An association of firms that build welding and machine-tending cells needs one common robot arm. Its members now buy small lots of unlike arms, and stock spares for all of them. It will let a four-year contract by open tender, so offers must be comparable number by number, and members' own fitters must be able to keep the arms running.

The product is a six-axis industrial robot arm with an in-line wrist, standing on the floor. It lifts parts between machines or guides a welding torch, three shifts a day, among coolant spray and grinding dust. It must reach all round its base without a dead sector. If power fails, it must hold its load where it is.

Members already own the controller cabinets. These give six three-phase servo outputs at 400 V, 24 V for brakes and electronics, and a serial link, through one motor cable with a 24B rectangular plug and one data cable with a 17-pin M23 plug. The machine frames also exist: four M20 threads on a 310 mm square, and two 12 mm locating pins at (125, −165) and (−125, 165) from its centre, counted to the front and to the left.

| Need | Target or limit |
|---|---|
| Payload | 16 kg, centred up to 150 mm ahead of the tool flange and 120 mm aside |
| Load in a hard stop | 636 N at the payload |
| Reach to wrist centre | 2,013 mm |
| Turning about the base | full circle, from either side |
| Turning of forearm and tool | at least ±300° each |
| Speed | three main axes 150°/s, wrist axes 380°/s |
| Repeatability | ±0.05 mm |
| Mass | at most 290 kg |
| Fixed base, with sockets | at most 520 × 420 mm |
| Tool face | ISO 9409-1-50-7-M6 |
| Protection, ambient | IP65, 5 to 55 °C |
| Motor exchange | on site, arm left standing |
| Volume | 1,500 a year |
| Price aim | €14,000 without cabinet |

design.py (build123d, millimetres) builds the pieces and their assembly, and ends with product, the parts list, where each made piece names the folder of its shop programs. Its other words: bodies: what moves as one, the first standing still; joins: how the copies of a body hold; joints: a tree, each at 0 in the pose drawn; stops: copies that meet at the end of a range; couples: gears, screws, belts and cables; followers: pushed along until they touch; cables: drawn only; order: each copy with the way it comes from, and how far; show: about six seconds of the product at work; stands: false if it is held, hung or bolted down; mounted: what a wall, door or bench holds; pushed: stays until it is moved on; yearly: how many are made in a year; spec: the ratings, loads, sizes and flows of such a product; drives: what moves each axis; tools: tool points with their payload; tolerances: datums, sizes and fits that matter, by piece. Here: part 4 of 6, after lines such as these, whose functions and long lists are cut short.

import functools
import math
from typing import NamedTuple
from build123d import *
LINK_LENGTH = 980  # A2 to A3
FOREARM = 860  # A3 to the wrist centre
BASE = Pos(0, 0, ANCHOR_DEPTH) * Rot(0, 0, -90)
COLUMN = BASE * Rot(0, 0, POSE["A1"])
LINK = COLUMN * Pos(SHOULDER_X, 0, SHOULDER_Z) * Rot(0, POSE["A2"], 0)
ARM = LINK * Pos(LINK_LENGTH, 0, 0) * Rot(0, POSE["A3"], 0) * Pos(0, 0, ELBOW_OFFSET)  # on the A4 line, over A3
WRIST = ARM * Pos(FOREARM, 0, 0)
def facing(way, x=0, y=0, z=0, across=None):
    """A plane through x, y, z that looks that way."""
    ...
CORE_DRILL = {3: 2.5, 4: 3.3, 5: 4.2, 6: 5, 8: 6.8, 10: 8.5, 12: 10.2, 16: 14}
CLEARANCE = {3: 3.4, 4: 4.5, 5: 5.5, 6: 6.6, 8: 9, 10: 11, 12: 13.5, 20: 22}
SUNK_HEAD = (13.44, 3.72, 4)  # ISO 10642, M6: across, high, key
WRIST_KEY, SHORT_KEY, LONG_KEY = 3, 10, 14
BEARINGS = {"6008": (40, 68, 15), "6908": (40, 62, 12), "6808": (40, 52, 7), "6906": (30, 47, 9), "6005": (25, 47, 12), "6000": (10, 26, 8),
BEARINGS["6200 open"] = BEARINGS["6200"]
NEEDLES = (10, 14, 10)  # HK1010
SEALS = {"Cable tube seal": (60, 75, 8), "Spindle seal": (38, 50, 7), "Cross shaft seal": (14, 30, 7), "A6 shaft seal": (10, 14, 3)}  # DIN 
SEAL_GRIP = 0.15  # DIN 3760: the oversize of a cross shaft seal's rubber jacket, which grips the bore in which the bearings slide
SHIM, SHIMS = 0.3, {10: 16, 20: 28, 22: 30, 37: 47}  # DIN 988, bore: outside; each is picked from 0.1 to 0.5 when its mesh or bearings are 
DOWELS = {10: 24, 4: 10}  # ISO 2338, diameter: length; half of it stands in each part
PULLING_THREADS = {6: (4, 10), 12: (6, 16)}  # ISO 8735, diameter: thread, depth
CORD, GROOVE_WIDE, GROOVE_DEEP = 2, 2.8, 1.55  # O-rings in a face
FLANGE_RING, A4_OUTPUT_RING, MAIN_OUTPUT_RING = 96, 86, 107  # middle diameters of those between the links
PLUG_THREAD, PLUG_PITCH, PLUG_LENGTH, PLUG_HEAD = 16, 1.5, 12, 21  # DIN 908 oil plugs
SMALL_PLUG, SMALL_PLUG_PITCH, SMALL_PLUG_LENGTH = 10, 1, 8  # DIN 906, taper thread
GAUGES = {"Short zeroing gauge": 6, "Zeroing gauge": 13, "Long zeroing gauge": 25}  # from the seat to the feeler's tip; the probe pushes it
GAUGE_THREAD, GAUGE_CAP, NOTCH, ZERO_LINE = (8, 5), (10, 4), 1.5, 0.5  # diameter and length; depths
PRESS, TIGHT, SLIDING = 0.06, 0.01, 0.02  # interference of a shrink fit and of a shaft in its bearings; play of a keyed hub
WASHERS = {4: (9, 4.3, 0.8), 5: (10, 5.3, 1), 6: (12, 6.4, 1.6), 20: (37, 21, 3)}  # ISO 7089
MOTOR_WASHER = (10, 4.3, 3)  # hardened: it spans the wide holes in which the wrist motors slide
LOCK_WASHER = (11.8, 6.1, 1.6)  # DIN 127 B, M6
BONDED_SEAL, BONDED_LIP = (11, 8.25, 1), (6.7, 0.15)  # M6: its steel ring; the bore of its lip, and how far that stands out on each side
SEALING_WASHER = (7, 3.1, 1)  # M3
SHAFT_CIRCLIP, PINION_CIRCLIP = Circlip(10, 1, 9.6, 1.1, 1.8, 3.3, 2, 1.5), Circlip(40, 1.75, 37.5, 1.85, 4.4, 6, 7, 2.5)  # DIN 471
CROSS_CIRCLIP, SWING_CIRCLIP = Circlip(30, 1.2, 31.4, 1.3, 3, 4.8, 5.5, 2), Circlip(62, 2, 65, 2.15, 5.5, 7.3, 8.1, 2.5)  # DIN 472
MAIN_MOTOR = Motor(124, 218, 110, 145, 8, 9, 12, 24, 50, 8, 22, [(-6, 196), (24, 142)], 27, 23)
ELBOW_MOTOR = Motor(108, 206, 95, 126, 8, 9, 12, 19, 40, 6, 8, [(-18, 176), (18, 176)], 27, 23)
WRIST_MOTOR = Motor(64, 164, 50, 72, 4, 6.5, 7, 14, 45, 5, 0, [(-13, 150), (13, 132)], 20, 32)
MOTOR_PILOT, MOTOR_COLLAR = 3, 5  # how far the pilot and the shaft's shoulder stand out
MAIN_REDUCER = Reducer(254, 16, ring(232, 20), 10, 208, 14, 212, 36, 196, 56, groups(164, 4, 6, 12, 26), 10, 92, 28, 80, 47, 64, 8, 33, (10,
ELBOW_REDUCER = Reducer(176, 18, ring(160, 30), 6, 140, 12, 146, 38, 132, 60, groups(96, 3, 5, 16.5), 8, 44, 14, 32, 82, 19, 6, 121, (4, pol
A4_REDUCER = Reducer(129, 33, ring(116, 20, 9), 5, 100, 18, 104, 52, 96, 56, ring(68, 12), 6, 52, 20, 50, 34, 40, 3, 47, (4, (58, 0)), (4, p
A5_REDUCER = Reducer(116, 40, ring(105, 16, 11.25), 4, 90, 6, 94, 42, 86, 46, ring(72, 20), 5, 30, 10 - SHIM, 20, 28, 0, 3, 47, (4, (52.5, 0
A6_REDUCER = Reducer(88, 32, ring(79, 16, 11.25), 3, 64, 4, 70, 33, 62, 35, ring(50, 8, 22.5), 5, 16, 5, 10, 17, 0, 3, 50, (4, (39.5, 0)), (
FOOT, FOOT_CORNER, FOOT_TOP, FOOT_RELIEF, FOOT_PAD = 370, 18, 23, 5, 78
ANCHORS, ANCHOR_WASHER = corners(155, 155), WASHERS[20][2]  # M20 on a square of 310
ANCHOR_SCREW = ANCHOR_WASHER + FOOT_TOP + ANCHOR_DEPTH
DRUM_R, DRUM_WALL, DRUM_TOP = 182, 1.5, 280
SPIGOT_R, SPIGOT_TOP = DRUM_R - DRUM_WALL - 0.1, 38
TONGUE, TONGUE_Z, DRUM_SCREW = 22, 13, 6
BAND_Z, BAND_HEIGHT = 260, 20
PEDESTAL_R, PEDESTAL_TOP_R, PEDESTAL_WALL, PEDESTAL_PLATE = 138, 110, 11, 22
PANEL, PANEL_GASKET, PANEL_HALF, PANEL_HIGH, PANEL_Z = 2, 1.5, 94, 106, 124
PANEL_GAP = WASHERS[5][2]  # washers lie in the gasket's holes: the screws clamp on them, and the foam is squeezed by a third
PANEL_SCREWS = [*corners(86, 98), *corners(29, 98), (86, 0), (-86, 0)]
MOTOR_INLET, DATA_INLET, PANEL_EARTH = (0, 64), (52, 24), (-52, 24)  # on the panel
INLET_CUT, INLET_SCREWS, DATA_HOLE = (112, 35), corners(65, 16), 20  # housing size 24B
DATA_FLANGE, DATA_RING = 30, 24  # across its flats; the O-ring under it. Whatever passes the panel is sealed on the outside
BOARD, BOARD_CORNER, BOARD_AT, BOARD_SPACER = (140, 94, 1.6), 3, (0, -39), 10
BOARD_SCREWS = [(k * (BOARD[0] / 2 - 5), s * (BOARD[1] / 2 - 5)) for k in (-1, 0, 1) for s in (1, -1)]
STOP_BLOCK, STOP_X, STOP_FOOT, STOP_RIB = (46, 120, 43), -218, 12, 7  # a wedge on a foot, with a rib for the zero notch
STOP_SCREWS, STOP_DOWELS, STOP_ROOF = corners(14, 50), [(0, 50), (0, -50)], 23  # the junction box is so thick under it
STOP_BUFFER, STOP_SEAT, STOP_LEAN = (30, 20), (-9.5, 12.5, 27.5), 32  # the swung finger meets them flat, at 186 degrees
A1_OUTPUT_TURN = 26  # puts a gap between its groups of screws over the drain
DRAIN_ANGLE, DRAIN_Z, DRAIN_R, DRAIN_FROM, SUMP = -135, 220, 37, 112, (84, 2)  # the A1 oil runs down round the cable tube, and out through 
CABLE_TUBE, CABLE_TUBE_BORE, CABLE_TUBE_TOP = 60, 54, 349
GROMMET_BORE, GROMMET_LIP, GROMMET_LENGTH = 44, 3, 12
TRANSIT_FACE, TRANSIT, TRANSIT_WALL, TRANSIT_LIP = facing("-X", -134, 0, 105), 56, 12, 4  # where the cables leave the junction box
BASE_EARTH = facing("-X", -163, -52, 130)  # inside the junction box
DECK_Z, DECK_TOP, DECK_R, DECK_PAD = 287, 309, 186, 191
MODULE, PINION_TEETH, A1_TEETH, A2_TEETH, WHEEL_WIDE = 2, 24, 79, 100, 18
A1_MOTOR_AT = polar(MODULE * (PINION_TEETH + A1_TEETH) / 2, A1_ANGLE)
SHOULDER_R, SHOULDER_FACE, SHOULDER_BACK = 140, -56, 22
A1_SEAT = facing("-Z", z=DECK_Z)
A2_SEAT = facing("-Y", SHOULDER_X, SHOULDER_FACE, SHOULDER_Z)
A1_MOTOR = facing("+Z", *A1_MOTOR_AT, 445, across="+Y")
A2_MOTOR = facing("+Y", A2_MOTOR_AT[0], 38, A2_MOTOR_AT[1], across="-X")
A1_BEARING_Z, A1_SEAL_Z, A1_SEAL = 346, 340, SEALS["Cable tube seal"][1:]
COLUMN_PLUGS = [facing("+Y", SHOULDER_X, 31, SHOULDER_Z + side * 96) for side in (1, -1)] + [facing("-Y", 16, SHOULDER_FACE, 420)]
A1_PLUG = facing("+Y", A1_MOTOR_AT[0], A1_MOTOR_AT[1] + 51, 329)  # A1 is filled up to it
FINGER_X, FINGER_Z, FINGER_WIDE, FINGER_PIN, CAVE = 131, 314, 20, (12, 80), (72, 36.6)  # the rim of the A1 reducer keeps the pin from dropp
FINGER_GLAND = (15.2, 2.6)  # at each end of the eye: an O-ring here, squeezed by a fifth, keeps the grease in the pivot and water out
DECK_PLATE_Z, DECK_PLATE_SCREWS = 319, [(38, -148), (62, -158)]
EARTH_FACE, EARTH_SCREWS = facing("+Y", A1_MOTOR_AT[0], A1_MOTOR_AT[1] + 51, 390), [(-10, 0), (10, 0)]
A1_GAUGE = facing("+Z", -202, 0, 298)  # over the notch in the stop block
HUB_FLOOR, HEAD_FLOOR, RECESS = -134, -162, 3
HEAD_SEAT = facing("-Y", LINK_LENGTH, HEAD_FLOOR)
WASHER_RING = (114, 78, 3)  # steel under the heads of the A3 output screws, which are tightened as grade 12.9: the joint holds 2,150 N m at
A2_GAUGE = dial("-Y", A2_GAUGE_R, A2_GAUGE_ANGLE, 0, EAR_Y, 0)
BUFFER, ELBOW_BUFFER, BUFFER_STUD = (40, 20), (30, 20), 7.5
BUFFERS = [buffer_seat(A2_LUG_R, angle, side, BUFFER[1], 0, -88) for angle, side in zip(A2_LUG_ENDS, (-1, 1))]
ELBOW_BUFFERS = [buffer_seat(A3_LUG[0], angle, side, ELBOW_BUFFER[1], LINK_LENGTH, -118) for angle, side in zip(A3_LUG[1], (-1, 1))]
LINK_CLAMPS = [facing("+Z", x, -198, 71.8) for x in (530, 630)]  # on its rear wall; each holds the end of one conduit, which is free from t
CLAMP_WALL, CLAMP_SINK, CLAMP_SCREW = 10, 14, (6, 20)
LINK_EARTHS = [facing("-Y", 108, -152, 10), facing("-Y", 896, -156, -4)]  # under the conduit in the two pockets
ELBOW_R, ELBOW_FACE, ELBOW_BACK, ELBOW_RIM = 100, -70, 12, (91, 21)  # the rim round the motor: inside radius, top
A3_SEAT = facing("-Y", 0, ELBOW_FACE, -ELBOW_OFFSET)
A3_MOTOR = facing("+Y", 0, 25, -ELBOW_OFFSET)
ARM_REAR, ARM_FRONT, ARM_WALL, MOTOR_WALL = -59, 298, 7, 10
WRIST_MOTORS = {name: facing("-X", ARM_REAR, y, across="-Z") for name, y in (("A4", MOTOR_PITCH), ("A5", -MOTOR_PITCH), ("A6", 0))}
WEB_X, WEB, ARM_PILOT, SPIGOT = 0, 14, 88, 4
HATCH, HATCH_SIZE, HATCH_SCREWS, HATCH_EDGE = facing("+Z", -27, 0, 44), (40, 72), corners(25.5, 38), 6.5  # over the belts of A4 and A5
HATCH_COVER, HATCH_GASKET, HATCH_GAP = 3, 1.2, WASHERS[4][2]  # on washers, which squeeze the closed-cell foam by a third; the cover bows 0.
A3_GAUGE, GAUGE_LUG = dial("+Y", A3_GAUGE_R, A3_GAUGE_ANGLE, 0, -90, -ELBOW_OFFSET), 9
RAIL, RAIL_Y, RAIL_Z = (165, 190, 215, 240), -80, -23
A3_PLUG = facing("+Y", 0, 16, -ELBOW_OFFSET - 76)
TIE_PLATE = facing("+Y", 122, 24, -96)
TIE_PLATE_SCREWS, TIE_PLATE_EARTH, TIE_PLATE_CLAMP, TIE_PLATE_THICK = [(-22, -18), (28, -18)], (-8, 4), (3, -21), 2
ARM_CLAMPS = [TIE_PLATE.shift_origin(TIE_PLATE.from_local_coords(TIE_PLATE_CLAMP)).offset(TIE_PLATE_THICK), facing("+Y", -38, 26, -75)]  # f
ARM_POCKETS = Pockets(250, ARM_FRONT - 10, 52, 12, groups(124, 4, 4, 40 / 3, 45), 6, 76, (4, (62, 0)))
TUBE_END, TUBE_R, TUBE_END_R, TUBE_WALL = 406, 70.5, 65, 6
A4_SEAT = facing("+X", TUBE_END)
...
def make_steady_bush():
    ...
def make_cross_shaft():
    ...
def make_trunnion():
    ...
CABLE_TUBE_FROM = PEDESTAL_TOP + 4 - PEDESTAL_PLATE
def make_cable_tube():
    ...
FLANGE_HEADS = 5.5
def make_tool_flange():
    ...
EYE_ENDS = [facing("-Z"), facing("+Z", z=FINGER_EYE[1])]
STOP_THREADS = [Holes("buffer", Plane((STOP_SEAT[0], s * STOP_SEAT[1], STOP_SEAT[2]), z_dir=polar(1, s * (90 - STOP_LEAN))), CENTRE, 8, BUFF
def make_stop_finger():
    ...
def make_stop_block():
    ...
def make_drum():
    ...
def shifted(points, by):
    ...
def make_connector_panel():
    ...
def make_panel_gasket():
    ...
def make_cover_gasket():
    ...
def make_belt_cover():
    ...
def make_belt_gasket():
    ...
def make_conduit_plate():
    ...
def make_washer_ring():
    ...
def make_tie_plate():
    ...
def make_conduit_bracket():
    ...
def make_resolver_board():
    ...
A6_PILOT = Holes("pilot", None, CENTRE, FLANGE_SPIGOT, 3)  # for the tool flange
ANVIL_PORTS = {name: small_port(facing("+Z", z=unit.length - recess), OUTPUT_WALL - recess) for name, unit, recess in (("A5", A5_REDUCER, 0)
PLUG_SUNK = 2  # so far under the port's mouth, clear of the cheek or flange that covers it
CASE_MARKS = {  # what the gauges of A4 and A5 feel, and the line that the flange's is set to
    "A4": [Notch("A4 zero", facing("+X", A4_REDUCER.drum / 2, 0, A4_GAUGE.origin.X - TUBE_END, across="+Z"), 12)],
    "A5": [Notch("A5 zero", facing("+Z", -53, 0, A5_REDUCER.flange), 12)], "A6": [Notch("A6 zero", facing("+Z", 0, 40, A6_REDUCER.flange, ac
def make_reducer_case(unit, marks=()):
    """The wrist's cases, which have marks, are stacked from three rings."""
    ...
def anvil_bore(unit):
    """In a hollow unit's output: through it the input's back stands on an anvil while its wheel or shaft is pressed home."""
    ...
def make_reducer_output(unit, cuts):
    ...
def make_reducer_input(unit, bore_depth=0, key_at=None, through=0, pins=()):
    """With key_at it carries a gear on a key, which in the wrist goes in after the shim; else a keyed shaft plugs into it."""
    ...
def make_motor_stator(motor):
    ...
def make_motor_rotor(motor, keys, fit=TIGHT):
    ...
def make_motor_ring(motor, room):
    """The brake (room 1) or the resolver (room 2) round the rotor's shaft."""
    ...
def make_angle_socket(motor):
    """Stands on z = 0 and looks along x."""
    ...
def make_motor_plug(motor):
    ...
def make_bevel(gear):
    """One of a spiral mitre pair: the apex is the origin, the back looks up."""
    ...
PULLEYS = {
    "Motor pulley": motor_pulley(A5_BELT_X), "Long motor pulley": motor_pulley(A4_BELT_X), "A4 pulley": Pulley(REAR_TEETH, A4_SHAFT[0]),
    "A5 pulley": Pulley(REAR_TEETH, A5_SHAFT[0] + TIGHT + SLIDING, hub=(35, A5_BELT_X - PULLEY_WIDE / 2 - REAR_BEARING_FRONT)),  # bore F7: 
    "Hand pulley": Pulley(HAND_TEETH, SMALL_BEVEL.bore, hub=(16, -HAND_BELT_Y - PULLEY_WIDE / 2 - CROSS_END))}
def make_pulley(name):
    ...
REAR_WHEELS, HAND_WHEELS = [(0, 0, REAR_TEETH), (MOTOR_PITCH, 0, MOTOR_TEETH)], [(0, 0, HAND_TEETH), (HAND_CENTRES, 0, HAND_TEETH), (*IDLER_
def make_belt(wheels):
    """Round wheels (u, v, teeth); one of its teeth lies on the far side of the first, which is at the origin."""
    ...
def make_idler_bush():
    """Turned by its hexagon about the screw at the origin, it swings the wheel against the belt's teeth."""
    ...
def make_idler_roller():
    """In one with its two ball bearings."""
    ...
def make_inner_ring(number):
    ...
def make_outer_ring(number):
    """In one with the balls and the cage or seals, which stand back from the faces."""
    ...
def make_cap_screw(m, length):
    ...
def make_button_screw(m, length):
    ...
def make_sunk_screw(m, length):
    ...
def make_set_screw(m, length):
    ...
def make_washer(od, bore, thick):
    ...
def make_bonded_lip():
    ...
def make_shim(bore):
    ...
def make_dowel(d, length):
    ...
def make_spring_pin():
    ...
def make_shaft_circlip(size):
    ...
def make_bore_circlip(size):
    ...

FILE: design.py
def make_transit():
    """Its lip stands on z = 0; it has a hole for each cable."""
    neck = TRANSIT / 2 + 0.15
    with BuildPart() as transit:
        revolve(half_section([(0, -TRANSIT_WALL), (neck - 1, -TRANSIT_WALL), (neck, 2 - TRANSIT_WALL), (neck, 0), (neck + 4, 0), (neck + 4, TRANSIT_LIP), (0, TRANSIT_LIP)]), Axis.Z)
        add([rod(Plane.XY, d, -TRANSIT_WALL, TRANSIT_LIP, (FAN_OUT * u, -FAN_OUT * v)) for d, (u, v) in (EARTH_LEAD, *sum(BUNDLE.values(), []))], mode=Mode.SUBTRACT)
    return transit.part


def make_grommet():
    """Its lip stands on z = 0, and its neck plugs into the cable tube."""
    bore, neck, lip = GROMMET_BORE / 2, CABLE_TUBE_BORE / 2 + 0.15, CABLE_TUBE / 2 - 0.5
    return turned(Plane.XY, [(bore, -GROMMET_LENGTH), (neck - 1, -GROMMET_LENGTH), (neck, 2 - GROMMET_LENGTH), (neck, 0), (lip, 0), (lip, GROMMET_LIP), (bore + 2, GROMMET_LIP), (bore, GROMMET_LIP - 2)])


def make_pull_dowel(d, length):
    """Its pulling thread, at z = 0, is drawn as a plain hole."""
    m, depth = PULLING_THREADS[d]
    with BuildPart() as pin:
        revolve(half_section(sleeve(d, 0, 0, length, 0.6)), Axis.Z)
        add(rod(Plane.XY, CORE_DRILL[m], 0, depth), mode=Mode.SUBTRACT)
    return pin.part


def make_oil_plug():
    with BuildPart() as plug:
        add([rod(Plane.XY, PLUG_THREAD, -PLUG_LENGTH, 0), turned(Plane.XY, sleeve(PLUG_HEAD, 0, 0, 3, 0.5))])
        add(hexagon(Plane.XY, 8, -4.5, 3), mode=Mode.SUBTRACT)
    return plug.part


def make_small_plug():
    return turned(Plane.XY, sleeve(SMALL_PLUG, 0, -SMALL_PLUG_LENGTH, 0, 0.5)) - hexagon(Plane.XY, 5, -4, 0)


DRAIN_THREAD, DRAIN_CAP = 10, DRUM_R + 2 - DRAIN_FROM


def make_drain_tube():
    """With its cap as one."""
    with BuildPart() as tube:
        revolve(half_section(sleeve(SMALL_PLUG, 0, -DRAIN_THREAD, DRAIN_CAP + 1, 0.5)), Axis.Z)
        add(hexagon(Plane.XY, 14, DRAIN_CAP, DRAIN_CAP + 10))
        add(rod(Plane.XY, 6, -DRAIN_THREAD, DRAIN_CAP + 6), mode=Mode.SUBTRACT)
    return tube.part


def make_gauge(reach):
    """Cartridge, sprung feeler and cap as one."""
    (m, thread_length), (cap, high) = GAUGE_THREAD, GAUGE_CAP
    guide = [(3, -thread_length), (3, 3 - reach), (1.5, 3 - reach), (1.5, 1.5 - reach)] if reach > 10 else [(reach - thread_length, -thread_length)]
    with BuildPart() as gauge:
        revolve(half_section([(0, high), (cap / 2 - 0.6, high), (cap / 2, high - 0.6), (cap / 2, 0), (m / 2, 0), (m / 2, -thread_length), *guide, (0, -reach)]), Axis.Z)
        add(hexagon(Plane.XY, 4, high - 2.5, high), mode=Mode.SUBTRACT)
    return gauge.part


def make_buffer(d, high):
    """Its studded steel plate and the polyurethane on it as one."""
    with BuildPart() as buffer:
        revolve(half_section(sleeve(d, 0, 0, high, 1)), Axis.Z)
        add(rod(Plane.XY, 8, -BUFFER_STUD, 0))
    return buffer.part


def make_o_ring(d, cord=CORD):
    return Solid.make_torus(d / 2, cord / 2)


def make_shaft_seal(name, grip=0):
    """Its open side, at z = 0, looks toward the oil."""
    d, od, high = SEALS[name]
    r, lip, t = (od + grip) / 2, d / 2, (od - d) / 7.5
    return turned(Plane.XY, [(r, 0), (r, high), (lip + t, high), (lip, 1.5 * t), (lip, t), (lip + t, 0.75 * t), (lip + 1.75 * t, high - t), (r - t, high - t), (r - t, 0)])


def make_holder():
    """A conduit holder: it stands on z = 0, and the conduit runs along y. The ribs that lock into its corrugations are left out."""
    half, axis = HOLDER / 2, facing("-Y", z=HOLDER / 2)
    with BuildPart() as holder:
        add(prism(axis, [(s * u, v, 4) for s in (1, -1) for u, v in ((half - 9, 4 - half), (half - 4, 12 - half), (half - 4, 14), (14, half - 4))], -HOLDER_THICK / 2, HOLDER_THICK / 2))
        revolve(half_section(sleeve(CONDUIT + 14, 0, -HOLDER_THICK / 2 - 5, HOLDER_THICK / 2 + 5, 2), axis), normal(axis))
        add(rod(axis, CONDUIT, -HOLDER_THICK, HOLDER_THICK), mode=Mode.SUBTRACT)
        add([rod(Plane.XY, d, z, HOLDER, p) for p in HOLDER_SCREWS for d, z in ((CLEARANCE[5], 0), (9.5, HOLDER_GRIP))], mode=Mode.SUBTRACT)
    return holder.part


def make_cable_clamp(bore, height, tapped=0):
    """A rubber-lined clamp on a hexagon post, which has a stud or is tapped; the cables run along x."""
    with BuildPart() as clamp:
        add(hexagon(Plane.XY, 13, 0, height - bore / 2 - 1))
        if tapped:
            add(rod(Plane.XY, tapped, 0, CLAMP_STUD), mode=Mode.SUBTRACT)
        else:
            add(rod(Plane.XY, 8, -CLAMP_STUD, 0))
        add(turned(facing("+X", z=height), sleeve(bore + 7, bore, -8, 8, 1)))
    return clamp.part


def make_band(r, z0, z1):
    return turned(Plane.XY, [(r, z0), (r + DRUM_WALL, z0), (r + DRUM_WALL, z1), (r, z1)])


INLET_THREADS = Holes("inlet", Plane.XY.offset(8), INLET_SCREWS, 4, 8, "tap through")


def make_motor_inlet():
    """A bulkhead housing with its insert, which reaches through the panel."""
    w, h = INLET_CUT[0] / 2, INLET_CUT[1] / 2
    with BuildPart() as inlet:
        add([prism(Plane.XY, oblong(-w - 14, w + 14, -h - 4, h + 4, 4), 0, 8), prism(Plane.XY, oblong(-w - 3, w + 3, -h - 3, h + 3, 5), 8, 27), prism(Plane.XY, oblong(1 - w, w - 1, 1 - h, h - 1, 3), -18, 0)])
        add(prism(Plane.XY, oblong(-w, w, -h, h, 3), 12, 27), mode=Mode.SUBTRACT)
        machine([INLET_THREADS])
    return inlet.part


def make_data_inlet():
    with BuildPart() as inlet:
        add([rod(Plane.XY, DATA_HOLE, -12, 0), hexagon(Plane.XY, DATA_FLANGE, 0, 5), turned(Plane.XY, sleeve(23, 18, 5, 22, 0.5))])
        machine([ring_groove(facing("-Z"), DATA_RING)._replace(top=0)])
    return inlet.part


def make_inlet_nut():
    return hexagon(Plane.XY, 24, -4, 0) - rod(Plane.XY, DATA_HOLE, -4, 0)


def make_earth_nut():
    return hexagon(Plane.XY, 10, 0, 5.2) - rod(Plane.XY, 6, 0, 5.2)


def make_spacer():
    return hexagon(Plane.XY, 5.5, 0, BOARD_SPACER) - rod(Plane.XY, 3, 0, BOARD_SPACER)


LUG = 1


def make_earth_lug():
    with BuildPart() as lug:
        add(prism(Plane.XY, [(0, 0, 6), (0, 10, 3)], 0, LUG))
        add(rod(facing("+Y", z=3), 6, 9, 20))
        add(rod(Plane.XY, 6.4, 0, LUG), mode=Mode.SUBTRACT)
    return lug.part


# ---- Where each copy stands, and on which body
def at(frame, face, z=0, turn=0):
    return frame * face.offset(z).location * Rot(0, 0, turn)


def spread(frame, face, points, z=0):
    return [at(frame, face, z) * Pos(*p) for p in points]


def mesh(seat, motor, teeth):
    """How far a pinion is turned, so that its tooth stands in a gap of the wheel."""
    bearing = lambda a, b: math.degrees(math.atan2(*tuple(a.to_local_coords(b.origin))[1::-1]))
    return bearing(motor, seat) - (bearing(seat, motor) * teeth - 180) / PINION_TEETH


def half_tooth(gear):
    return 180 / gear.teeth


A1_UNIT, A2_UNIT, A3_UNIT, A4_UNIT = at(COLUMN, A1_SEAT), at(COLUMN, A2_SEAT), at(ARM, A3_SEAT), at(ARM, A4_SEAT)
A5_UNIT, A6_UNIT = at(WRIST, A5_SEAT), at(WRIST, A6_SEAT)
A5_INPUT, A6_INPUT = A5_UNIT * Rot(0, 0, half_tooth(LARGE_BEVEL)), A6_UNIT * Rot(0, 0, half_tooth(SMALL_BEVEL))
MOTORS = {"A1": at(COLUMN, A1_MOTOR), "A2": at(COLUMN, A2_MOTOR), "A3": at(ARM, A3_MOTOR), **{name: at(ARM, face) for name, face in WRIST_MOTORS.items()}}
MOTOR_BODY = {name: "column" if name in ("A1", "A2") else "arm" for name in MOTORS}
MOTOR_KIND = {"A1": MAIN_MOTOR, "A2": MAIN_MOTOR, "A3": ELBOW_MOTOR, "A4": WRIST_MOTOR, "A5": WRIST_MOTOR, "A6": WRIST_MOTOR}
ROTOR_TURN = {"A1": mesh(A1_SEAT, A1_MOTOR, A1_TEETH), "A2": mesh(A2_SEAT, A2_MOTOR, A2_TEETH), "A3": 0, "A4": 90, "A5": -90, "A6": 90 - half_tooth(SMALL_BEVEL)}
ROTORS = {name: MOTORS[name] * Rot(0, 0, turn) for name, turn in ROTOR_TURN.items()}
SHAFTS = at(ARM, facing("+X"))
NECK_LINE, FLIP = SHAFTS * Pos(0, 0, FOREARM), Rot(180, 0, 0)
A6_LINE = ROTORS["A6"] * Pos(0, 0, ARM_REAR) * Rot(180, 0, 0)
CROSS = [at(WRIST, facing("-Y", x, across=across)) for x, across in ((0, "-X"), (HAND_CENTRES, "+X"))]
CROSS_BODY = ["first cross shaft", "second cross shaft"]
PANEL_AT = at(BASE, PANEL_FACE, PANEL_GAP)
BOARD_PLACE = PANEL_AT * Pos(*BOARD_AT, -BOARD_SPACER) * Rot(180, 0, 0)
SPACER_HOLES, EARTH_HOLE = [PANEL_AT * Pos(*p, PANEL) for p in shifted(BOARD_SCREWS, BOARD_AT)], PANEL_AT * Pos(*PANEL_EARTH, PANEL)
COVER_AT = at(WRIST, SIDE_FACE, COVER_GAP)
FINGER_AT = COLUMN * Pos(FINGER_X, 0, FINGER_Z)
FLANGE_AT = A6_UNIT * Pos(0, 0, A6_REDUCER.length)
HOLDERS = [("column", COLUMN * DECK_HOLDER), ("arm", ARM * ARM_HOLDER)]
SOCKETS = {name: [MOTORS[name] * Pos(m.size / 2, u, z) * Rot(0, 90, 0) * Rot(0, 0, -90 * (name == "A2")) for u, z in m.sockets] for name, m in MOTOR_KIND.items()}
LARGE, SMALL = ("A1", "A2", "A3"), ("A4", "A5", "A6")
EARTH_LUGS = [*(("column", place) for place in spread(COLUMN, EARTH_FACE, EARTH_SCREWS)), ("arm", at(ARM, TIE_PLATE, TIE_PLATE_THICK) * Pos(*TIE_PLATE_EARTH) * Rot(0, 0, -90)), ("base", at(BASE, BASE_EARTH))]
PANEL_LUG = PANEL_AT * Pos(*PANEL_EARTH) * FLIP * Rot(0, 0, -90)
LINK_LUGS = [("link", at(LINK, face, turn=turn)) for face, turn in zip(LINK_EARTHS, (-90, 90))]
ALL_LUGS = [*EARTH_LUGS, ("base", PANEL_LUG), *LINK_LUGS]
LINK_POSTS = [at(LINK, face, -CLAMP_WALL) * FLIP for face in LINK_CLAMPS]
A1_OUTPUT, A2_OUTPUT, A3_OUTPUT = at(BASE, A1_SEAT, turn=-A1_OUTPUT_TURN), at(LINK, facing("-Y", y=SHOULDER_FACE)), at(LINK, facing("-Y", LINK_LENGTH, ELBOW_FACE))
STOP_AT, HATCH_AT, RETAINER_AT = at(BASE, STOP_FACE, 1), at(ARM, HATCH), NECK_LINE * Pos(0, 0, RETAINER_FACE.origin.X)
IDLER_PLACE = at(WRIST, SIDE_FACE) * Pos(*IDLER_SCREW)
RING = GROOVE_DEEP / 2  # an O-ring's middle from its face


def on(body, *places):
    return [(body, place) for place in places]


def up(place, z):
    return place * Pos(0, 0, z)


def case_screws(body, unit, place):
    return on(body, *(place * Pos(*p, unit.flange) for p in unit.case_screws))


def output_screws(body, unit, place, grip):
    return on(body, *(place * Pos(*p, unit.length + grip) for p in unit.output_screws))


def on_motors(names, points=lambda m: [Pos()]):
    return [(MOTOR_BODY[name], MOTORS[name] * p) for name in names for p in points(MOTOR_KIND[name])]


def set_screws(hub, hole, screw, *shafts):
    """One in each copy of the hub, with its tip on a shaft of that diameter."""
    return [(body, at(place, hole.face, hole.face.origin.X + d / 2 + screw[1])) for (body, place), d in zip(PLACES[hub], shafts)]


def pulley_screws(name, *fits):
    return set_screws(name, PULLEYS[name].thread(), HUB_SCREW, *(PULLEYS[name].bore + fit for fit in fits))


def dowel(body, place, pin, z=0):
    d, point = pin
    return body, place * Pos(*point, z - DOWELS[d] / 2)


def keys(length):
    shafts = (("A4 shaft", SHAFTS, A4_SHAFT[0], A4_KEYS), ("A5 shaft", SHAFTS, A5_SHAFT[0], A5_KEYS), ("A5 shaft", NECK_LINE, SPINDLE_BEVEL.bore, [(SPINDLE_KEY, SHORT_KEY)]),
              ("A6 rotor", A6_LINE, SMALL_BEVEL.bore, A6_KEYS), *((body, place, SMALL_BEVEL.bore, CROSS_KEYS) for body, place in zip(CROSS_BODY, CROSS)),
              ("A5 input", A5_INPUT, A5_REDUCER.stub, [(A5_INPUT_KEY, SHORT_KEY)]), ("A6 input", A6_INPUT, A6_REDUCER.stub, [(A6_INPUT_KEY, SHORT_KEY)]))
    return [(body, place * Pos(d / 2, 0, z)) for body, place, d, own in shafts for z, size in own if size == length]


def flange_screws(motor):
    return [Pos(*p, motor.flange) for p in motor_screws(motor)]


# Each ball bearing: the body of its inner ring, of its outer ring, and its place
BALL_BEARINGS = {
    "6008": [("A1 rotor", "column", COLUMN * Pos(*A1_MOTOR_AT, A1_BEARING_Z))],
    "6808": [("A4 shaft", "arm", up(SHAFTS, WEB_X))],
    "6906": [("A5 shaft", "arm", up(SHAFTS, REAR_BEARING_X))],
    "6005": [("A5 shaft", "forearm", up(NECK_LINE, x)) for x in NECK_BEARINGS],
    "6000": [("A6 rotor", "A5 shaft", up(NECK_LINE, THRUST_BEARING))],
    "6800": [("A6 rotor", "A5 shaft", up(SHAFTS, STEADY_X))],
    "6908": [("forearm", "hand", up(CROSS[0], -SWING_BEARING_Y))],
    **{number: [(body, holder, up(place, z)) for body, holder, place in zip(CROSS_BODY, ("forearm", "hand"), CROSS)] for number, z in zip(("6200 open", "6200"), CROSS_BEARINGS)}}

# Socket screws, grade 12.9: thread, length, places
SCREWS = {
    "A1 case screw": (10, 30, case_screws("column", MAIN_REDUCER, A1_UNIT)),
    "A1 output screw": (10, 40, output_screws("base", MAIN_REDUCER, A1_OUTPUT, PEDESTAL_PLATE)),
    "A2 case screw": (10, 30, case_screws("column", MAIN_REDUCER, A2_UNIT)),
    "A2 output screw": (10, 40, on("link", *spread(LINK, facing("-Y", y=HUB_FLOOR), MAIN_REDUCER.output_screws))),
    "A3 case screw": (6, 30, case_screws("arm", ELBOW_REDUCER, A3_UNIT)),
    "A3 output screw": (8, 50, on("link", *spread(LINK, HEAD_SEAT, ELBOW_REDUCER.output_screws, WASHER_RING[2]))),
    "Forearm screw": (6, 20, on("arm", *spread(ARM, facing("-X", ARM_POCKETS.seat), ARM_POCKETS.screws))),
    "A4 case screw": (5, 45, case_screws("arm", A4_REDUCER, A4_UNIT)),
    "A4 output screw": (6, 20, output_screws("forearm", A4_REDUCER, A4_UNIT, EXTENSION_PLATE)),

    "Wrist screw": (5, 20, on("forearm", *spread(ARM, facing("-X", WRIST_POCKETS.seat), WRIST_POCKETS.screws))),
    "A5 case screw": (4, 50, case_screws("forearm", A5_REDUCER, A5_UNIT)),
    "A5 output screw": (5, 20, output_screws("hand", A5_REDUCER, A5_UNIT, CHEEK_SEAT - CHEEK_IN)),
    "A6 case screw": (3, 40, case_screws("hand", A6_REDUCER, A6_UNIT)),
    "Flange screw": (5, 16, output_screws("flange", A6_REDUCER, A6_UNIT, FLANGE_THICK - FLANGE_HEADS)),
    "Cover screw": (6, 30, on("hand", *(COVER_AT * Pos(*p, COVER_SEAT) for p in COVER_SCREWS))),
    "Retainer screw": (4, 14, on("forearm", *spread(WRIST, RETAINER_FACE, RETAINER_SCREWS, RETAINER_FLANGE[1]))),
    "Idler screw, thread lock": (4, 30, on("hand", up(IDLER_PLACE, IDLER_HIGH))),
    "Motor screw": (8, 25, on_motors(LARGE, flange_screws)),
    "Wrist motor screw": (4, 16, [(body, up(place, MOTOR_WASHER[2])) for body, place in on_motors(SMALL, flange_screws)]),
    "Stop block screw": (8, 25, on("base", *spread(BASE, STOP_FACE, STOP_SCREWS, 1 + STOP_FOOT))),
    "Panel screw, thread lock": (5, 12, on("base", *(PANEL_AT * Pos(*p, PANEL) for p in PANEL_SCREWS))),
    "Inlet screw, thread lock": (4, 10, on("base", *(PANEL_AT * Pos(*p) * Rot(180, 0, 0) for p in shifted(INLET_SCREWS, MOTOR_INLET)))),
    "Spacer screw, thread lock": (3, 8, on("base", *(up(place, SEALING_WASHER[2]) for place in SPACER_HOLES))),
    "Board screw, thread lock": (3, 6, on("base", *(BOARD_PLACE * Pos(*p, BOARD[2]) for p in BOARD_SCREWS))),
    "Conduit plate screw, thread lock": (8, 16, on("column", *spread(COLUMN, facing("+Z", z=DECK_PLATE_Z), DECK_PLATE_SCREWS, BRACKET))),
    "Holder screw": (5, 20, [(body, place * Pos(*p, HOLDER_GRIP)) for body, place in HOLDERS for p in HOLDER_SCREWS]),
    "Bracket screw, thread lock": (6, 12, on("arm", *spread(ARM, facing("-Y", 0, RAIL_Y, RAIL_Z), [(x, 0) for x in RAIL[:2]], BRACKET), *spread(ARM, TIE_PLATE, TIE_PLATE_SCREWS, TIE_PLATE_THICK))),
    "Earth screw": (6, 10, [(body, up(place, LUG + LOCK_WASHER[2])) for body, place in EARTH_LUGS + LINK_LUGS if body != "arm"]),
    "Panel earth screw": (6, 12, on("base", up(EARTH_HOLE, BONDED_SEAL[2]))),
    "Arm earth screw": (6, 12, [(body, up(place, LUG + LOCK_WASHER[2])) for body, place in EARTH_LUGS if body == "arm"])}

PLACES = {
    "Base": on("base", BASE), "Drum": on("base", BASE), "Brush seal": on("base", BASE), "Band clamp": on("base", BASE),
    "Drum screw, thread lock": on("base", *(at(BASE, face, DRUM_R - SPIGOT_R) for face in DRUM_FACES)),
    "Anchor screw": on("base", *spread(BASE, Plane.XY, ANCHORS, FOOT_TOP + ANCHOR_WASHER)), "Anchor washer": on("base", *spread(BASE, Plane.XY, ANCHORS, FOOT_TOP)),
    "Cable tube": on("base", up(BASE, CABLE_TUBE_FROM)), "Drain tube": on("base", at(BASE, DRAIN_FACE)),
    "Stop block": on("base", STOP_AT), "Stop buffer": on("base", *(at(STOP_AT, hole.face) for hole in STOP_THREADS)),
    "Dowel": [*(dowel("base", STOP_AT, (10, p)) for p in STOP_DOWELS), dowel("base", A1_OUTPUT, MAIN_REDUCER.output_dowel, MAIN_REDUCER.length),
              *(dowel("column", place, MAIN_REDUCER.case_dowel) for place in (A1_UNIT, A2_UNIT)),
              dowel("link", A2_OUTPUT, MAIN_REDUCER.output_dowel, MAIN_REDUCER.length), dowel("link", A3_OUTPUT, ELBOW_REDUCER.output_dowel, ELBOW_REDUCER.length)],
    "Small dowel": [dowel("arm", A3_UNIT, ELBOW_REDUCER.case_dowel), dowel("arm", SHAFTS, ARM_POCKETS.dowel, ARM_FRONT), dowel("arm", A4_UNIT, A4_REDUCER.case_dowel),
                    dowel("forearm", A4_UNIT, A4_REDUCER.output_dowel, A4_REDUCER.length), dowel("forearm", SHAFTS, WRIST_POCKETS.dowel, EXTENSION_END),
                    dowel("forearm", A5_UNIT, A5_REDUCER.case_dowel), dowel("hand", A6_UNIT, A6_REDUCER.case_dowel), dowel("flange", FLANGE_AT, A6_REDUCER.output_dowel)],
    "Panel gasket": on("base", at(BASE, PANEL_FACE)), "Panel washer": on("base", *spread(BASE, PANEL_FACE, PANEL_SCREWS)), "Connector panel": on("base", PANEL_AT), "Resolver board": on("base", BOARD_PLACE),
    "Motor cable inlet": on("base", PANEL_AT * Pos(*MOTOR_INLET, PANEL)), "Data cable inlet": on("base", PANEL_AT * Pos(*DATA_INLET, PANEL)), "Inlet nut": on("base", PANEL_AT * Pos(*DATA_INLET)),
    "Board spacer": on("base", *(up(place, -PANEL - BOARD_SPACER) for place in SPACER_HOLES)), "Sealing washer": on("base", *SPACER_HOLES),
    "Inlet O-ring": on("base", PANEL_AT * Pos(*DATA_INLET, PANEL + RING)), "Bonded seal ring": on("base", EARTH_HOLE), "Bonded seal lip": on("base", EARTH_HOLE),
    "Column": on("column", COLUMN), "Stop finger": on("stop finger", FINGER_AT), "Finger pin": on("column", COLUMN * Pos(FINGER_X, 0, DECK_Z)),
    "Finger O-ring": on("stop finger", *(at(FINGER_AT, face, CORD / 2 - FINGER_GLAND[1]) for face in EYE_ENDS)),
    "Cable tube seal": on("column", up(COLUMN, A1_SEAL_Z)), "Earth lug": ALL_LUGS,
    "Lock washer": [(body, up(place, LUG)) for body, place in ALL_LUGS], "Earth nut": on("base", up(PANEL_LUG, LUG + LOCK_WASHER[2])),
    "Cable grommet": on("base", up(BASE, CABLE_TUBE_TOP)), "Cable transit": on("base", at(BASE, TRANSIT_FACE)),
    "Cable clamp": on("column", at(COLUMN, DECK_CLAMP)), "Small cable clamp": [("column", at(COLUMN, MOTOR_CLAMP)), *on("arm", *(at(ARM, face) for face in ARM_CLAMPS))],
    "Main reducer case": on("column", A1_UNIT, A2_UNIT), "Main reducer output": [("base", A1_OUTPUT), ("link", A2_OUTPUT)],
    "Main reducer input": [("A1 wheel", A1_UNIT), ("A2 wheel", A2_UNIT)], "Main reducer O-ring": on("column", up(A1_UNIT, RING), up(A2_UNIT, RING)),
    "Main output O-ring": [("base", up(A1_OUTPUT, MAIN_REDUCER.length - RING)), ("link", up(A2_OUTPUT, MAIN_REDUCER.length - RING))],
    "Flange O-ring": [("arm", up(SHAFTS, ARM_FRONT - RING)), ("forearm", up(SHAFTS, EXTENSION_END - RING))],
    "A1 wheel": on("A1 wheel", up(A1_UNIT, -MAIN_REDUCER.shoulder)), "A2 wheel": on("A2 wheel", up(A2_UNIT, -MAIN_REDUCER.shoulder)),
    "A1 pinion": on("A1 rotor", up(ROTORS["A1"], -MOTOR_COLLAR)), "A2 pinion": on("A2 rotor", up(ROTORS["A2"], -MOTOR_COLLAR)),
    "Pinion circlip": on("A1 rotor", up(ROTORS["A1"], PINION_CLIP - MOTOR_COLLAR)),
    **{f"{kind} motor {part}": on_motors(names, lambda m: [Pos(0, 0, z)]) for kind, names in (("Main", LARGE[:2]), ("Elbow", LARGE[2:]), ("Wrist", SMALL))
       for part, z in (("stator", 0), ("brake", 0), ("resolver", 0), ("O-ring", RING))},
    **{piece: [(f"{name} rotor", ROTORS[name]) for name in names] for piece, names in (("Main motor rotor", LARGE[:2]), ("Elbow motor rotor", LARGE[2:]), ("Wrist motor rotor", SMALL))},
    **{f"{size} {part}": [(MOTOR_BODY[name], place) for name in names for place in SOCKETS[name]] for size, names in (("Large", LARGE), ("Small", SMALL)) for part in ("angle socket", "motor plug")},
    "Oil plug": [*on("column", *(at(COLUMN, face) for face in (*COLUMN_PLUGS, A1_PLUG))), ("arm", at(ARM, A3_PLUG)), ("forearm", at(WRIST, WRIST_PLUG))],
    "Small plug": [("arm", at(ARM, TUBE_PLUG, -1)), ("hand", at(WRIST, A6_PLUG)),
                   ("hand", at(A5_UNIT, ANVIL_PORTS["A5"].face, -PLUG_SUNK)), ("flange", at(A6_UNIT, ANVIL_PORTS["A6"].face, -PLUG_SUNK))],
    "Zeroing gauge": [("column", at(COLUMN, A1_GAUGE)), ("hand", at(WRIST, A5_GAUGE))], "Long zeroing gauge": [("link", at(LINK, A2_GAUGE)), ("arm", at(ARM, A3_GAUGE))],
    "Short zeroing gauge": on("forearm", at(ARM, A4_GAUGE)),
    "Belt gasket": on("arm", HATCH_AT), "Belt cover": on("arm", up(HATCH_AT, HATCH_GAP)), "Belt cover screw, thread lock": on("arm", *spread(ARM, HATCH, HATCH_SCREWS, HATCH_GAP + HATCH_COVER)),
    "Motor washer": on_motors(SMALL, flange_screws), "Small washer": on("arm", *spread(ARM, HATCH, HATCH_SCREWS)),
    "Conduit plate": on("column", up(COLUMN, DECK_PLATE_Z)), "Conduit bracket": on("arm", ARM), "Conduit holder": HOLDERS, "Tie plate": on("arm", at(ARM, TIE_PLATE)),
    "Link arm": on("link", LINK), "Buffer": on("link", *(at(LINK, face) for face in BUFFERS)), "Elbow buffer": on("link", *(at(LINK, face) for face in ELBOW_BUFFERS)),
    "Washer ring": on("link", at(LINK, HEAD_SEAT)), "Link clamp": on("link", *LINK_POSTS), "Link clamp screw, thread lock": on("link", *(at(LINK, face, (SUNK_HEAD[0] - CLAMP_SINK) / 2) for face in LINK_CLAMPS)),
    "Arm housing": on("arm", ARM), "Forearm tube": on("arm", ARM), "Forearm extension": on("forearm", ARM),
    "A3 reducer case": on("arm", A3_UNIT), "A3 reducer output": on("link", A3_OUTPUT), "A3 reducer input": on("A3 rotor", A3_UNIT), "A3 reducer O-ring": on("arm", up(A3_UNIT, RING)),
    "A4 reducer case": on("arm", A4_UNIT), "A4 reducer output": on("forearm", A4_UNIT), "A4 reducer input": on("A4 shaft", A4_UNIT),
    "A4 reducer O-ring": on("arm", up(A4_UNIT, RING)), "A4 output O-ring": on("forearm", up(A4_UNIT, A4_REDUCER.length - RING)),
    "A5 reducer case": on("forearm", A5_UNIT), "A5 reducer output": on("hand", A5_UNIT), "A5 reducer input": on("A5 input", A5_INPUT), "A5 reducer O-ring": on("forearm", up(A5_UNIT, RING)),
    "A6 reducer case": on("hand", A6_UNIT), "A6 reducer output": on("flange", A6_UNIT), "A6 reducer input": on("A6 input", A6_INPUT), "A6 reducer O-ring": on("hand", up(A6_UNIT, RING)),
    "A4 shaft": on("A4 shaft", SHAFTS), "A5 shaft": on("A5 shaft", SHAFTS), "A6 shaft": on("A6 rotor", A6_LINE), "Cross shaft": list(zip(CROSS_BODY, CROSS)),
    "A5 spindle": on("A5 shaft", NECK_LINE), "A6 coupling": on("A6 rotor", A6_LINE),
    "Spring pin": [*on("A5 shaft", *(at(NECK_LINE, hole.face) for hole in SPINDLE_PIN_HOLES)), *on("A4 shaft", *(at(A4_UNIT, hole.face) for hole in HUB_PIN_HOLES))],
    "Needle bearing": on("A5 shaft", up(NECK_LINE, SPINDLE_NOSE - NEEDLES[2])), "A6 shaft seal": on("A5 shaft", up(NECK_LINE, SPINDLE_NOSE - NEEDLES[2]) * FLIP),
    "Steady bush": on("A5 shaft", up(SHAFTS, STEADY_X)), "Steady O-ring": on("A5 shaft", *(up(SHAFTS, STEADY_X + z) for z in STEADY_RINGS)),
    "Spacer ring": on("A5 shaft", up(NECK_LINE, NECK_BEARINGS[0] - NECK_SPACER)), "Bearing ring": on("arm", SHAFTS),
    "Bearing retainer": on("forearm", RETAINER_AT), "Retainer O-ring": on("forearm", up(RETAINER_AT, RING)), "Spindle seal": on("forearm", up(RETAINER_AT, RETAINER_SEAL) * FLIP),
    "Shaft circlip": on("A6 rotor", *(up(A6_LINE, z - SHAFT_CIRCLIP.thick * (side < 0)) for z, side in A6_CLIPS)), "Swing circlip": on("hand", up(CROSS[0], SWING_CLIP)),
    **{name: [(body, up(place, z)) for body, place in zip(("forearm", "hand"), CROSS)] for name, z in (("Cross circlip", CROSS_CLIP), ("Cross shaft seal", CROSS_SEAL))},
    "Shim 10": [("A6 rotor", up(SHAFTS, A6_SHOULDER)), *((body, up(place, SMALL_BEVEL.back)) for body, place in zip(CROSS_BODY, CROSS)), ("A6 input", up(A6_UNIT, -A6_REDUCER.shoulder - SHIM))],
    "Shim 20": on("A5 input", up(A5_UNIT, -A5_REDUCER.shoulder - SHIM)), "Shim 37": on("forearm", up(RETAINER_AT, RETAINER_NOSE)),
    "Shim 22": [("A5 shaft", up(NECK_LINE, NECK_FRONT)), *((body, up(place, CROSS_END)) for body, place in zip(("forearm", "hand"), CROSS))],
    "Idler bush": on("hand", IDLER_PLACE), "Idler roller": on("idler", IDLER_PLACE * Pos(IDLER_THROW, 0)), "Key": keys(SHORT_KEY), "Long key": keys(LONG_KEY),
    "Long motor pulley": on("A4 rotor", up(ROTORS["A4"], ARM_REAR - A4_BELT_X) * FLIP), "Motor pulley": on("A5 rotor", up(ROTORS["A5"], ARM_REAR - A5_BELT_X) * FLIP),
    "A4 pulley": on("A4 shaft", up(SHAFTS, A4_BELT_X)), "A5 pulley": on("A5 shaft", up(SHAFTS, A5_BELT_X)),
    "Hand pulley": [(body, up(place, -HAND_BELT_Y)) for body, place in zip(CROSS_BODY, CROSS)],
    "Rear belt": on("arm", up(SHAFTS, A4_BELT_X), up(SHAFTS, A5_BELT_X) * Rot(0, 0, 180)), "Hand belt": on("hand", at(WRIST, facing("-Y", y=HAND_BELT_Y))),
    "Spindle bevel": on("A5 shaft", NECK_LINE * FLIP), "Large bevel": on("A5 input", up(A5_INPUT, -A5_SEAT.origin.Y)),
    "Small bevel": list(zip(CROSS_BODY, CROSS)), "Small bevel, left": [("A6 rotor", up(A6_LINE, FOREARM) * FLIP), ("A6 input", up(A6_INPUT, HAND_CENTRES - A6_SEAT.origin.X))],
    **{f"Bearing {number} {side} ring": [(row[k], row[2]) for row in rows] for number, rows in BALL_BEARINGS.items() for k, side in enumerate(("inner", "outer"))},
    "Wrist body": on("forearm", WRIST), "Trunnion": on("forearm", CROSS[0]), "Swing housing": on("hand", WRIST),
    "Cheek dowel": on("hand", *(place * FLIP for place in spread(WRIST, facing("+Y", y=CHEEK_OUT), CHEEK_DOWELS))),
    "Cover gasket": on("hand", at(WRIST, SIDE_FACE)), "Cover washer": on("hand", *spread(WRIST, SIDE_FACE, COVER_SCREWS)), "Wrist cover": on("hand", COVER_AT), "Tool flange": on("flange", FLANGE_AT),
    **{name: places for name, (_, _, places) in SCREWS.items()}}
PINION_SET, HUB_SET = (f"{name} set screw, thread lock" for name in ("Pinion", "Hub"))
PLACES[PINION_SET] = [screw for name in LARGE[:2] for screw in set_screws(f"{name} pinion", PINION_THREAD, PINION_SCREW, MAIN_MOTOR.shaft + TIGHT)]
PLACES[HUB_SET] = [*pulley_screws("Long motor pulley", TIGHT), *pulley_screws("Motor pulley", TIGHT), *pulley_screws("A4 pulley", -SLIDING), *pulley_screws("A5 pulley", -SLIDING),
                   *pulley_screws("Hand pulley", -SLIDING, -SLIDING)]


def placed(name, piece):
    return [place * piece for _, place in PLACES[name]]


def screws(name):
    return placed(name, make_cap_screw(*SCREWS[name][:2]))


if __name__ == "__main__":
    assembly = Compound(children=[
        *placed("Base", make_base()),  # Base
        *placed("Drum", make_drum()),  # Drum
        *placed("Cable tube", make_cable_tube()),  # Cable tube
        *placed("Stop block", make_stop_block()),  # Stop block
        *placed("Panel gasket", make_panel_gasket()),  # Panel gasket
        *placed("Connector panel", make_connector_panel()),  # Connector panel
        *placed("Resolver board", make_resolver_board()),  # Resolver board
        *placed("Column", make_column()),  # Column
        *placed("Stop finger", make_stop_finger()),  # Stop finger
        *placed("A1 wheel", make_a1_wheel()),  # A1 wheel
        *placed("A2 wheel", make_a2_wheel()),  # A2 wheel
        *placed("A1 pinion", make_a1_pinion()),  # A1 pinion
        *placed("A2 pinion", make_a2_pinion()),  # A2 pinion
        *placed("Conduit plate", make_conduit_plate()),  # Conduit plate
        *placed("Link arm", make_link_arm()),  # Link arm
        *placed("Arm housing", make_arm_housing()),  # Arm housing
        *placed("Conduit bracket", make_conduit_bracket()),  # Conduit bracket
        *placed("Tie plate", make_tie_plate()),  # Tie plate
        *placed("Forearm tube", make_forearm_tube()),  # Forearm tube
        *placed("Forearm extension", make_forearm_extension()),  # Forearm extension
        *placed("A4 shaft", make_a4_shaft()),  # A4 shaft
        *placed("A5 shaft", make_a5_shaft()),  # A5 shaft
        *placed("A6 shaft", make_a6_shaft()),  # A6 shaft
        *placed("A6 coupling", make_a6_coupling()),  # A6 coupling
        *placed("A5 spindle", make_a5_spindle()),  # A5 spindle
        *placed("Bearing ring", make_bearing_ring()),  # Bearing ring
        *placed("Steady bush", make_steady_bush()),  # Steady bush
        *placed("Washer ring", make_washer_ring()),  # Washer ring
        *placed("Belt gasket", make_belt_gasket()),  # Belt gasket
        *placed("Belt cover", make_belt_cover()),  # Belt cover
        *placed("Bearing retainer", make_bearing_retainer()),  # Bearing retainer

        *placed("Wrist body", make_wrist_body()),  # Wrist body
        *placed("Trunnion", make_trunnion()),  # Trunnion
        *placed("Cross shaft", make_cross_shaft()),  # Cross shaft
        *placed("Swing housing", make_swing_housing()),  # Swing housing
        *placed("Cover gasket", make_cover_gasket()),  # Cover gasket
        *placed("Wrist cover", make_wrist_cover()),  # Wrist cover
        *placed("Tool flange", make_tool_flange()),  # Tool flange
        *placed("Main reducer case", make_reducer_case(MAIN_REDUCER)),  # Main reducer case
        *placed("Main reducer output", make_reducer_output(MAIN_REDUCER, [anvil_bore(MAIN_REDUCER), ring_groove(None, MAIN_OUTPUT_RING)])),  # Main reducer output
        *placed("Main reducer input", make_reducer_input(MAIN_REDUCER, 100, -37)),  # Main reducer input
        *placed("Main reducer O-ring", make_o_ring(pilot_ring(MAIN_REDUCER))),  # Main reducer O-ring
        *placed("Main output O-ring", make_o_ring(MAIN_OUTPUT_RING)),  # Main output O-ring
        *placed("Flange O-ring", make_o_ring(FLANGE_RING)),  # Flange O-ring
        *placed("A3 reducer case", make_reducer_case(ELBOW_REDUCER)),  # A3 reducer case
        *placed("A3 reducer output", make_reducer_output(ELBOW_REDUCER, [])),  # A3 reducer output
        *placed("A3 reducer input", make_reducer_input(ELBOW_REDUCER, 30)),  # A3 reducer input
        *placed("A3 reducer O-ring", make_o_ring(pilot_ring(ELBOW_REDUCER))),  # A3 reducer O-ring
        *placed("A4 reducer case", make_reducer_case(A4_REDUCER, CASE_MARKS["A4"])),  # A4 reducer case
        *placed("A4 reducer output", make_reducer_output(A4_REDUCER, [anvil_bore(A4_REDUCER), ring_groove(None, A4_OUTPUT_RING)])),  # A4 reducer output
        *placed("A4 reducer input", make_reducer_input(A4_REDUCER, A4_SHAFT[3] - TUBE_END + A4_REDUCER.stub_length, through=A4_SHAFT[1], pins=HUB_PIN_HOLES)),  # A4 reducer input
        *placed("A4 reducer O-ring", make_o_ring(pilot_ring(A4_REDUCER))),  # A4 reducer O-ring
        *placed("A4 output O-ring", make_o_ring(A4_OUTPUT_RING)),  # A4 output O-ring
        *placed("A5 reducer case", make_reducer_case(A5_REDUCER, CASE_MARKS["A5"])),  # A5 reducer case
        *placed("A5 reducer output", make_reducer_output(A5_REDUCER, [ANVIL_PORTS["A5"], *(Holes("dowel", None, [p], CHEEK_DOWEL[0] + play, 10) for p, play in zip(CHEEK_DOWELS, (0.02, 0.14)))])),  # A5 reducer output
        *placed("A5 reducer input", make_reducer_input(A5_REDUCER, key_at=A5_INPUT_KEY)),  # A5 reducer input
        *placed("A5 reducer O-ring", make_o_ring(pilot_ring(A5_REDUCER))),  # A5 reducer O-ring
        *placed("A6 reducer case", make_reducer_case(A6_REDUCER, CASE_MARKS["A6"])),  # A6 reducer case
        *placed("A6 reducer output", make_reducer_output(A6_REDUCER, [A6_PILOT, ANVIL_PORTS["A6"]])),  # A6 reducer output
        *placed("A6 reducer input", make_reducer_input(A6_REDUCER, key_at=A6_INPUT_KEY)),  # A6 reducer input
        *placed("A6 reducer O-ring", make_o_ring(pilot_ring(A6_REDUCER))),  # A6 reducer O-ring
        *placed("Main motor stator", make_motor_stator(MAIN_MOTOR)),  # Main motor stator
        *placed("Main motor rotor", make_motor_rotor(MAIN_MOTOR, 36)),  # Main motor rotor
        *placed("Main motor brake", make_motor_ring(MAIN_MOTOR, 1)),  # Main motor brake
        *placed("Main motor resolver", make_motor_ring(MAIN_MOTOR, 2)),  # Main motor resolver
        *placed("Main motor O-ring", make_o_ring(pilot_ring(MAIN_MOTOR))),  # Main motor O-ring
        *placed("Elbow motor stator", make_motor_stator(ELBOW_MOTOR)),  # Elbow motor stator
        *placed("Elbow motor rotor", make_motor_rotor(ELBOW_MOTOR, 24, -SLIDING)),  # Elbow motor rotor
        *placed("Elbow motor brake", make_motor_ring(ELBOW_MOTOR, 1)),  # Elbow motor brake
        *placed("Elbow motor resolver", make_motor_ring(ELBOW_MOTOR, 2)),  # Elbow motor resolver
        *placed("Elbow motor O-ring", make_o_ring(pilot_ring(ELBOW_MOTOR))),  # Elbow motor O-ring
        *placed("Wrist motor stator", make_motor_stator(WRIST_MOTOR)),  # Wrist motor stator
        *placed("Wrist motor rotor", make_motor_rotor(WRIST_MOTOR, 36)),  # Wrist motor rotor
        *placed("Wrist motor brake", make_motor_ring(WRIST_MOTOR, 1)),  # Wrist motor brake
        *placed("Wrist motor resolver", make_motor_ring(WRIST_MOTOR, 2)),  # Wrist motor resolver
        *placed("Wrist motor O-ring", make_o_ring(pilot_ring(WRIST_MOTOR))),  # Wrist motor O-ring
        *placed("Large angle socket", make_angle_socket(MAIN_MOTOR)),  # Large angle socket
        *placed("Large motor plug", make_motor_plug(MAIN_MOTOR)),  # Large motor plug
        *placed("Small angle socket", make_angle_socket(WRIST_MOTOR)),  # Small angle socket
        *placed("Small motor plug", make_motor_plug(WRIST_MOTOR)),  # Small motor plug
        *placed("Motor pulley", make_pulley("Motor pulley")),  # Motor pulley
        *placed("Long motor pulley", make_pulley("Long motor pulley")),  # Long motor pulley
        *placed("A4 pulley", make_pulley("A4 pulley")),  # A4 pulley
        *placed("A5 pulley", make_pulley("A5 pulley")),  # A5 pulley
        *placed("Hand pulley", make_pulley("Hand pulley")),  # Hand pulley
        *placed("Rear belt", make_belt(REAR_WHEELS)),  # Rear belt
        *placed("Hand belt", make_belt(HAND_WHEELS)),  # Hand belt
        *placed("Idler bush", make_idler_bush()),  # Idler bush
        *placed("Idler roller", make_idler_roller()),  # Idler roller
        *placed("Spindle bevel", make_bevel(SPINDLE_BEVEL)),  # Spindle bevel
        *placed("Large bevel", make_bevel(LARGE_BEVEL)),  # Large bevel
        *placed("Small bevel", make_bevel(SMALL_BEVEL)),  # Small bevel
        *placed("Small bevel, left", make_bevel(SMALL_BEVEL._replace(hand=-1))),  # Small bevel, left
        *placed("Key", shaft_key(0, WRIST_KEY, SHORT_KEY, 0)),  # Key
        *placed("Long key", shaft_key(0, WRIST_KEY, LONG_KEY, 0)),  # Long key
        *placed("Bearing 6008 inner ring", make_inner_ring("6008")),  # Bearing 6008 inner ring
        *placed("Bearing 6008 outer ring", make_outer_ring("6008")),  # Bearing 6008 outer ring
        *placed("Bearing 6808 inner ring", make_inner_ring("6808")),  # Bearing 6808 inner ring
        *placed("Bearing 6808 outer ring", make_outer_ring("6808")),  # Bearing 6808 outer ring
        *placed("Bearing 6906 inner ring", make_inner_ring("6906")),  # Bearing 6906 inner ring
        *placed("Bearing 6906 outer ring", make_outer_ring("6906")),  # Bearing 6906 outer ring
        *placed("Bearing 6000 inner ring", make_inner_ring("6000")),  # Bearing 6000 inner ring
        *placed("Bearing 6000 outer ring", make_outer_ring("6000")),  # Bearing 6000 outer ring
        *placed("Bearing 6800 inner ring", make_inner_ring("6800")),  # Bearing 6800 inner ring
        *placed("Bearing 6800 outer ring", make_outer_ring("6800")),  # Bearing 6800 outer ring
        *placed("Bearing 6005 inner ring", make_inner_ring("6005")),  # Bearing 6005 inner ring
        *placed("Bearing 6005 outer ring", make_outer_ring("6005")),  # Bearing 6005 outer ring
        *placed("Bearing 6908 inner ring", make_inner_ring("6908")),  # Bearing 6908 inner ring
        *placed("Bearing 6908 outer ring", make_outer_ring("6908")),  # Bearing 6908 outer ring
        *placed("Bearing 6200 inner ring", make_inner_ring("6200")),  # Bearing 6200 inner ring
        *placed("Bearing 6200 outer ring", make_outer_ring("6200")),  # Bearing 6200 outer ring
        *placed("Bearing 6200 open inner ring", make_inner_ring("6200 open")),  # Bearing 6200 open inner ring
        *placed("Bearing 6200 open outer ring", make_outer_ring("6200 open")),  # Bearing 6200 open outer ring
        *placed("Needle bearing", turned(Plane.XY, sleeve(NEEDLES[1], NEEDLES[0], 0, NEEDLES[2]))),  # Needle bearing
        *placed("Steady O-ring", make_o_ring(STEADY_RING, STEADY_CORD)),  # Steady O-ring
        *placed("Spacer ring", turned(Plane.XY, sleeve(30, BEARINGS["6005"][0] + 0.1, 0, NECK_SPACER))),  # Spacer ring
        *placed("Shim 10", make_shim(10)),  # Shim 10
        *placed("Shim 20", make_shim(20)),  # Shim 20
        *placed("Shim 22", make_shim(22)),  # Shim 22
        *placed("Shim 37", make_shim(37)),  # Shim 37
        *placed("Shaft circlip", make_shaft_circlip(SHAFT_CIRCLIP)),  # Shaft circlip
        *placed("Pinion circlip", make_shaft_circlip(PINION_CIRCLIP)),  # Pinion circlip
        *placed("Cross circlip", make_bore_circlip(CROSS_CIRCLIP)),  # Cross circlip
        *placed("Swing circlip", make_bore_circlip(SWING_CIRCLIP)),  # Swing circlip
        *placed("Cable tube seal", make_shaft_seal("Cable tube seal")),  # Cable tube seal
        *placed("Spindle seal", make_shaft_seal("Spindle seal")),  # Spindle seal
        *placed("Cross shaft seal", make_shaft_seal("Cross shaft seal", SEAL_GRIP)),  # Cross shaft seal
        *placed("A6 shaft seal", make_shaft_seal("A6 shaft seal")),  # A6 shaft seal
        *placed("Retainer O-ring", make_o_ring(RETAINER_RING)),  # Retainer O-ring
        *placed("Brush seal", make_band(DRUM_R, BAND_Z + 2, DECK_Z - 1)),  # Brush seal
        *placed("Band clamp", make_band(DRUM_R + DRUM_WALL, BAND_Z, BAND_Z + BAND_HEIGHT)),  # Band clamp
        *placed("Buffer", make_buffer(*BUFFER)),  # Buffer
        *placed("Elbow buffer", make_buffer(*ELBOW_BUFFER)),  # Elbow buffer
        *placed("Stop buffer", make_buffer(*STOP_BUFFER)),  # Stop buffer
        *placed("Conduit holder", make_holder()),  # Conduit holder
        *placed("Oil plug", make_oil_plug()),  # Oil plug
        *placed("Small plug", make_small_plug()),  # Small plug
        *placed("Drain tube", make_drain_tube()),  # Drain tube
        *placed("Zeroing gauge", make_gauge(GAUGES["Zeroing gauge"])),  # Zeroing gauge
        *placed("Long zeroing gauge", make_gauge(GAUGES["Long zeroing gauge"])),  # Long zeroing gauge
        *placed("Short zeroing gauge", make_gauge(GAUGES["Short zeroing gauge"])),  # Short zeroing gauge
        *placed("Motor cable inlet", make_motor_inlet()),  # Motor cable inlet
        *placed("Data cable inlet", make_data_inlet()),  # Data cable inlet
        *placed("Inlet O-ring", make_o_ring(DATA_RING)),  # Inlet O-ring
        *placed("Inlet nut", make_inlet_nut()),  # Inlet nut
        *placed("Bonded seal ring", turned(Plane.XY, [*stretch(BONDED_SEAL[1], 0, BONDED_SEAL[2]), *stretch(BONDED_SEAL[0], BONDED_SEAL[2], 0)])),  # Bonded seal ring
        *placed("Bonded seal lip", make_bonded_lip()),  # Bonded seal lip
        *placed("Sealing washer", make_washer(*SEALING_WASHER)),  # Sealing washer
        *placed("Board spacer", make_spacer()),  # Board spacer
        *placed("Earth lug", make_earth_lug()),  # Earth lug
        *placed("Lock washer", make_washer(*LOCK_WASHER)),  # Lock washer
        *placed("Earth nut", make_earth_nut()),  # Earth nut
        *placed("Cable grommet", make_grommet()),  # Cable grommet
        *placed("Cable transit", make_transit()),  # Cable transit
        *placed("Cable clamp", make_cable_clamp(*CLAMP)),  # Cable clamp
        *placed("Link clamp", make_cable_clamp(*CLAMP, CLAMP_SCREW[0])),  # Link clamp
        *placed("Link clamp screw, thread lock", make_sunk_screw(*CLAMP_SCREW)),  # Link clamp screw, thread lock
        *placed("Small cable clamp", make_cable_clamp(*SMALL_CLAMP)),  # Small cable clamp
        *placed(PINION_SET, make_set_screw(*PINION_SCREW)),  # Pinion set screw, thread lock
        *placed(HUB_SET, make_set_screw(*HUB_SCREW)),  # Hub set screw, thread lock
        *placed("Finger O-ring", make_o_ring((FINGER_PIN[0] + FINGER_GLAND[0]) / 2)),  # Finger O-ring
        *placed("Finger pin", make_pull_dowel(*FINGER_PIN)),  # Finger pin
        *placed("Cheek dowel", make_pull_dowel(*CHEEK_DOWEL)),  # Cheek dowel
        *placed("Dowel", make_dowel(10, DOWELS[10])),  # Dowel
        *placed("Small dowel", make_dowel(4, DOWELS[4])),  # Small dowel
        *placed("Spring pin", make_spring_pin()),  # Spring pin
        *placed("Anchor washer", make_washer(*WASHERS[20])),  # Anchor washer
        *placed("Panel washer", make_washer(*WASHERS[5])),  # Panel washer
        *placed("Cover washer", make_washer(*WASHERS[6])),  # Cover washer
        *placed("Motor washer", make_washer(*MOTOR_WASHER)),  # Motor washer
        *placed("Small washer", make_washer(*WASHERS[4])),  # Small washer
        *placed("Anchor screw", make_cap_screw(20, ANCHOR_SCREW)),  # Anchor screw
        *placed("Drum screw, thread lock", make_button_screw(DRUM_SCREW, 10)),  # Drum screw, thread lock
        *placed("Belt cover screw, thread lock", make_button_screw(4, 10)),  # Belt cover screw, thread lock
        *screws("A1 case screw"),  # A1 case screw
        *screws("A1 output screw"),  # A1 output screw
        *screws("A2 case screw"),  # A2 case screw
        *screws("A2 output screw"),  # A2 output screw
        *screws("A3 case screw"),  # A3 case screw
        *screws("A3 output screw"),  # A3 output screw
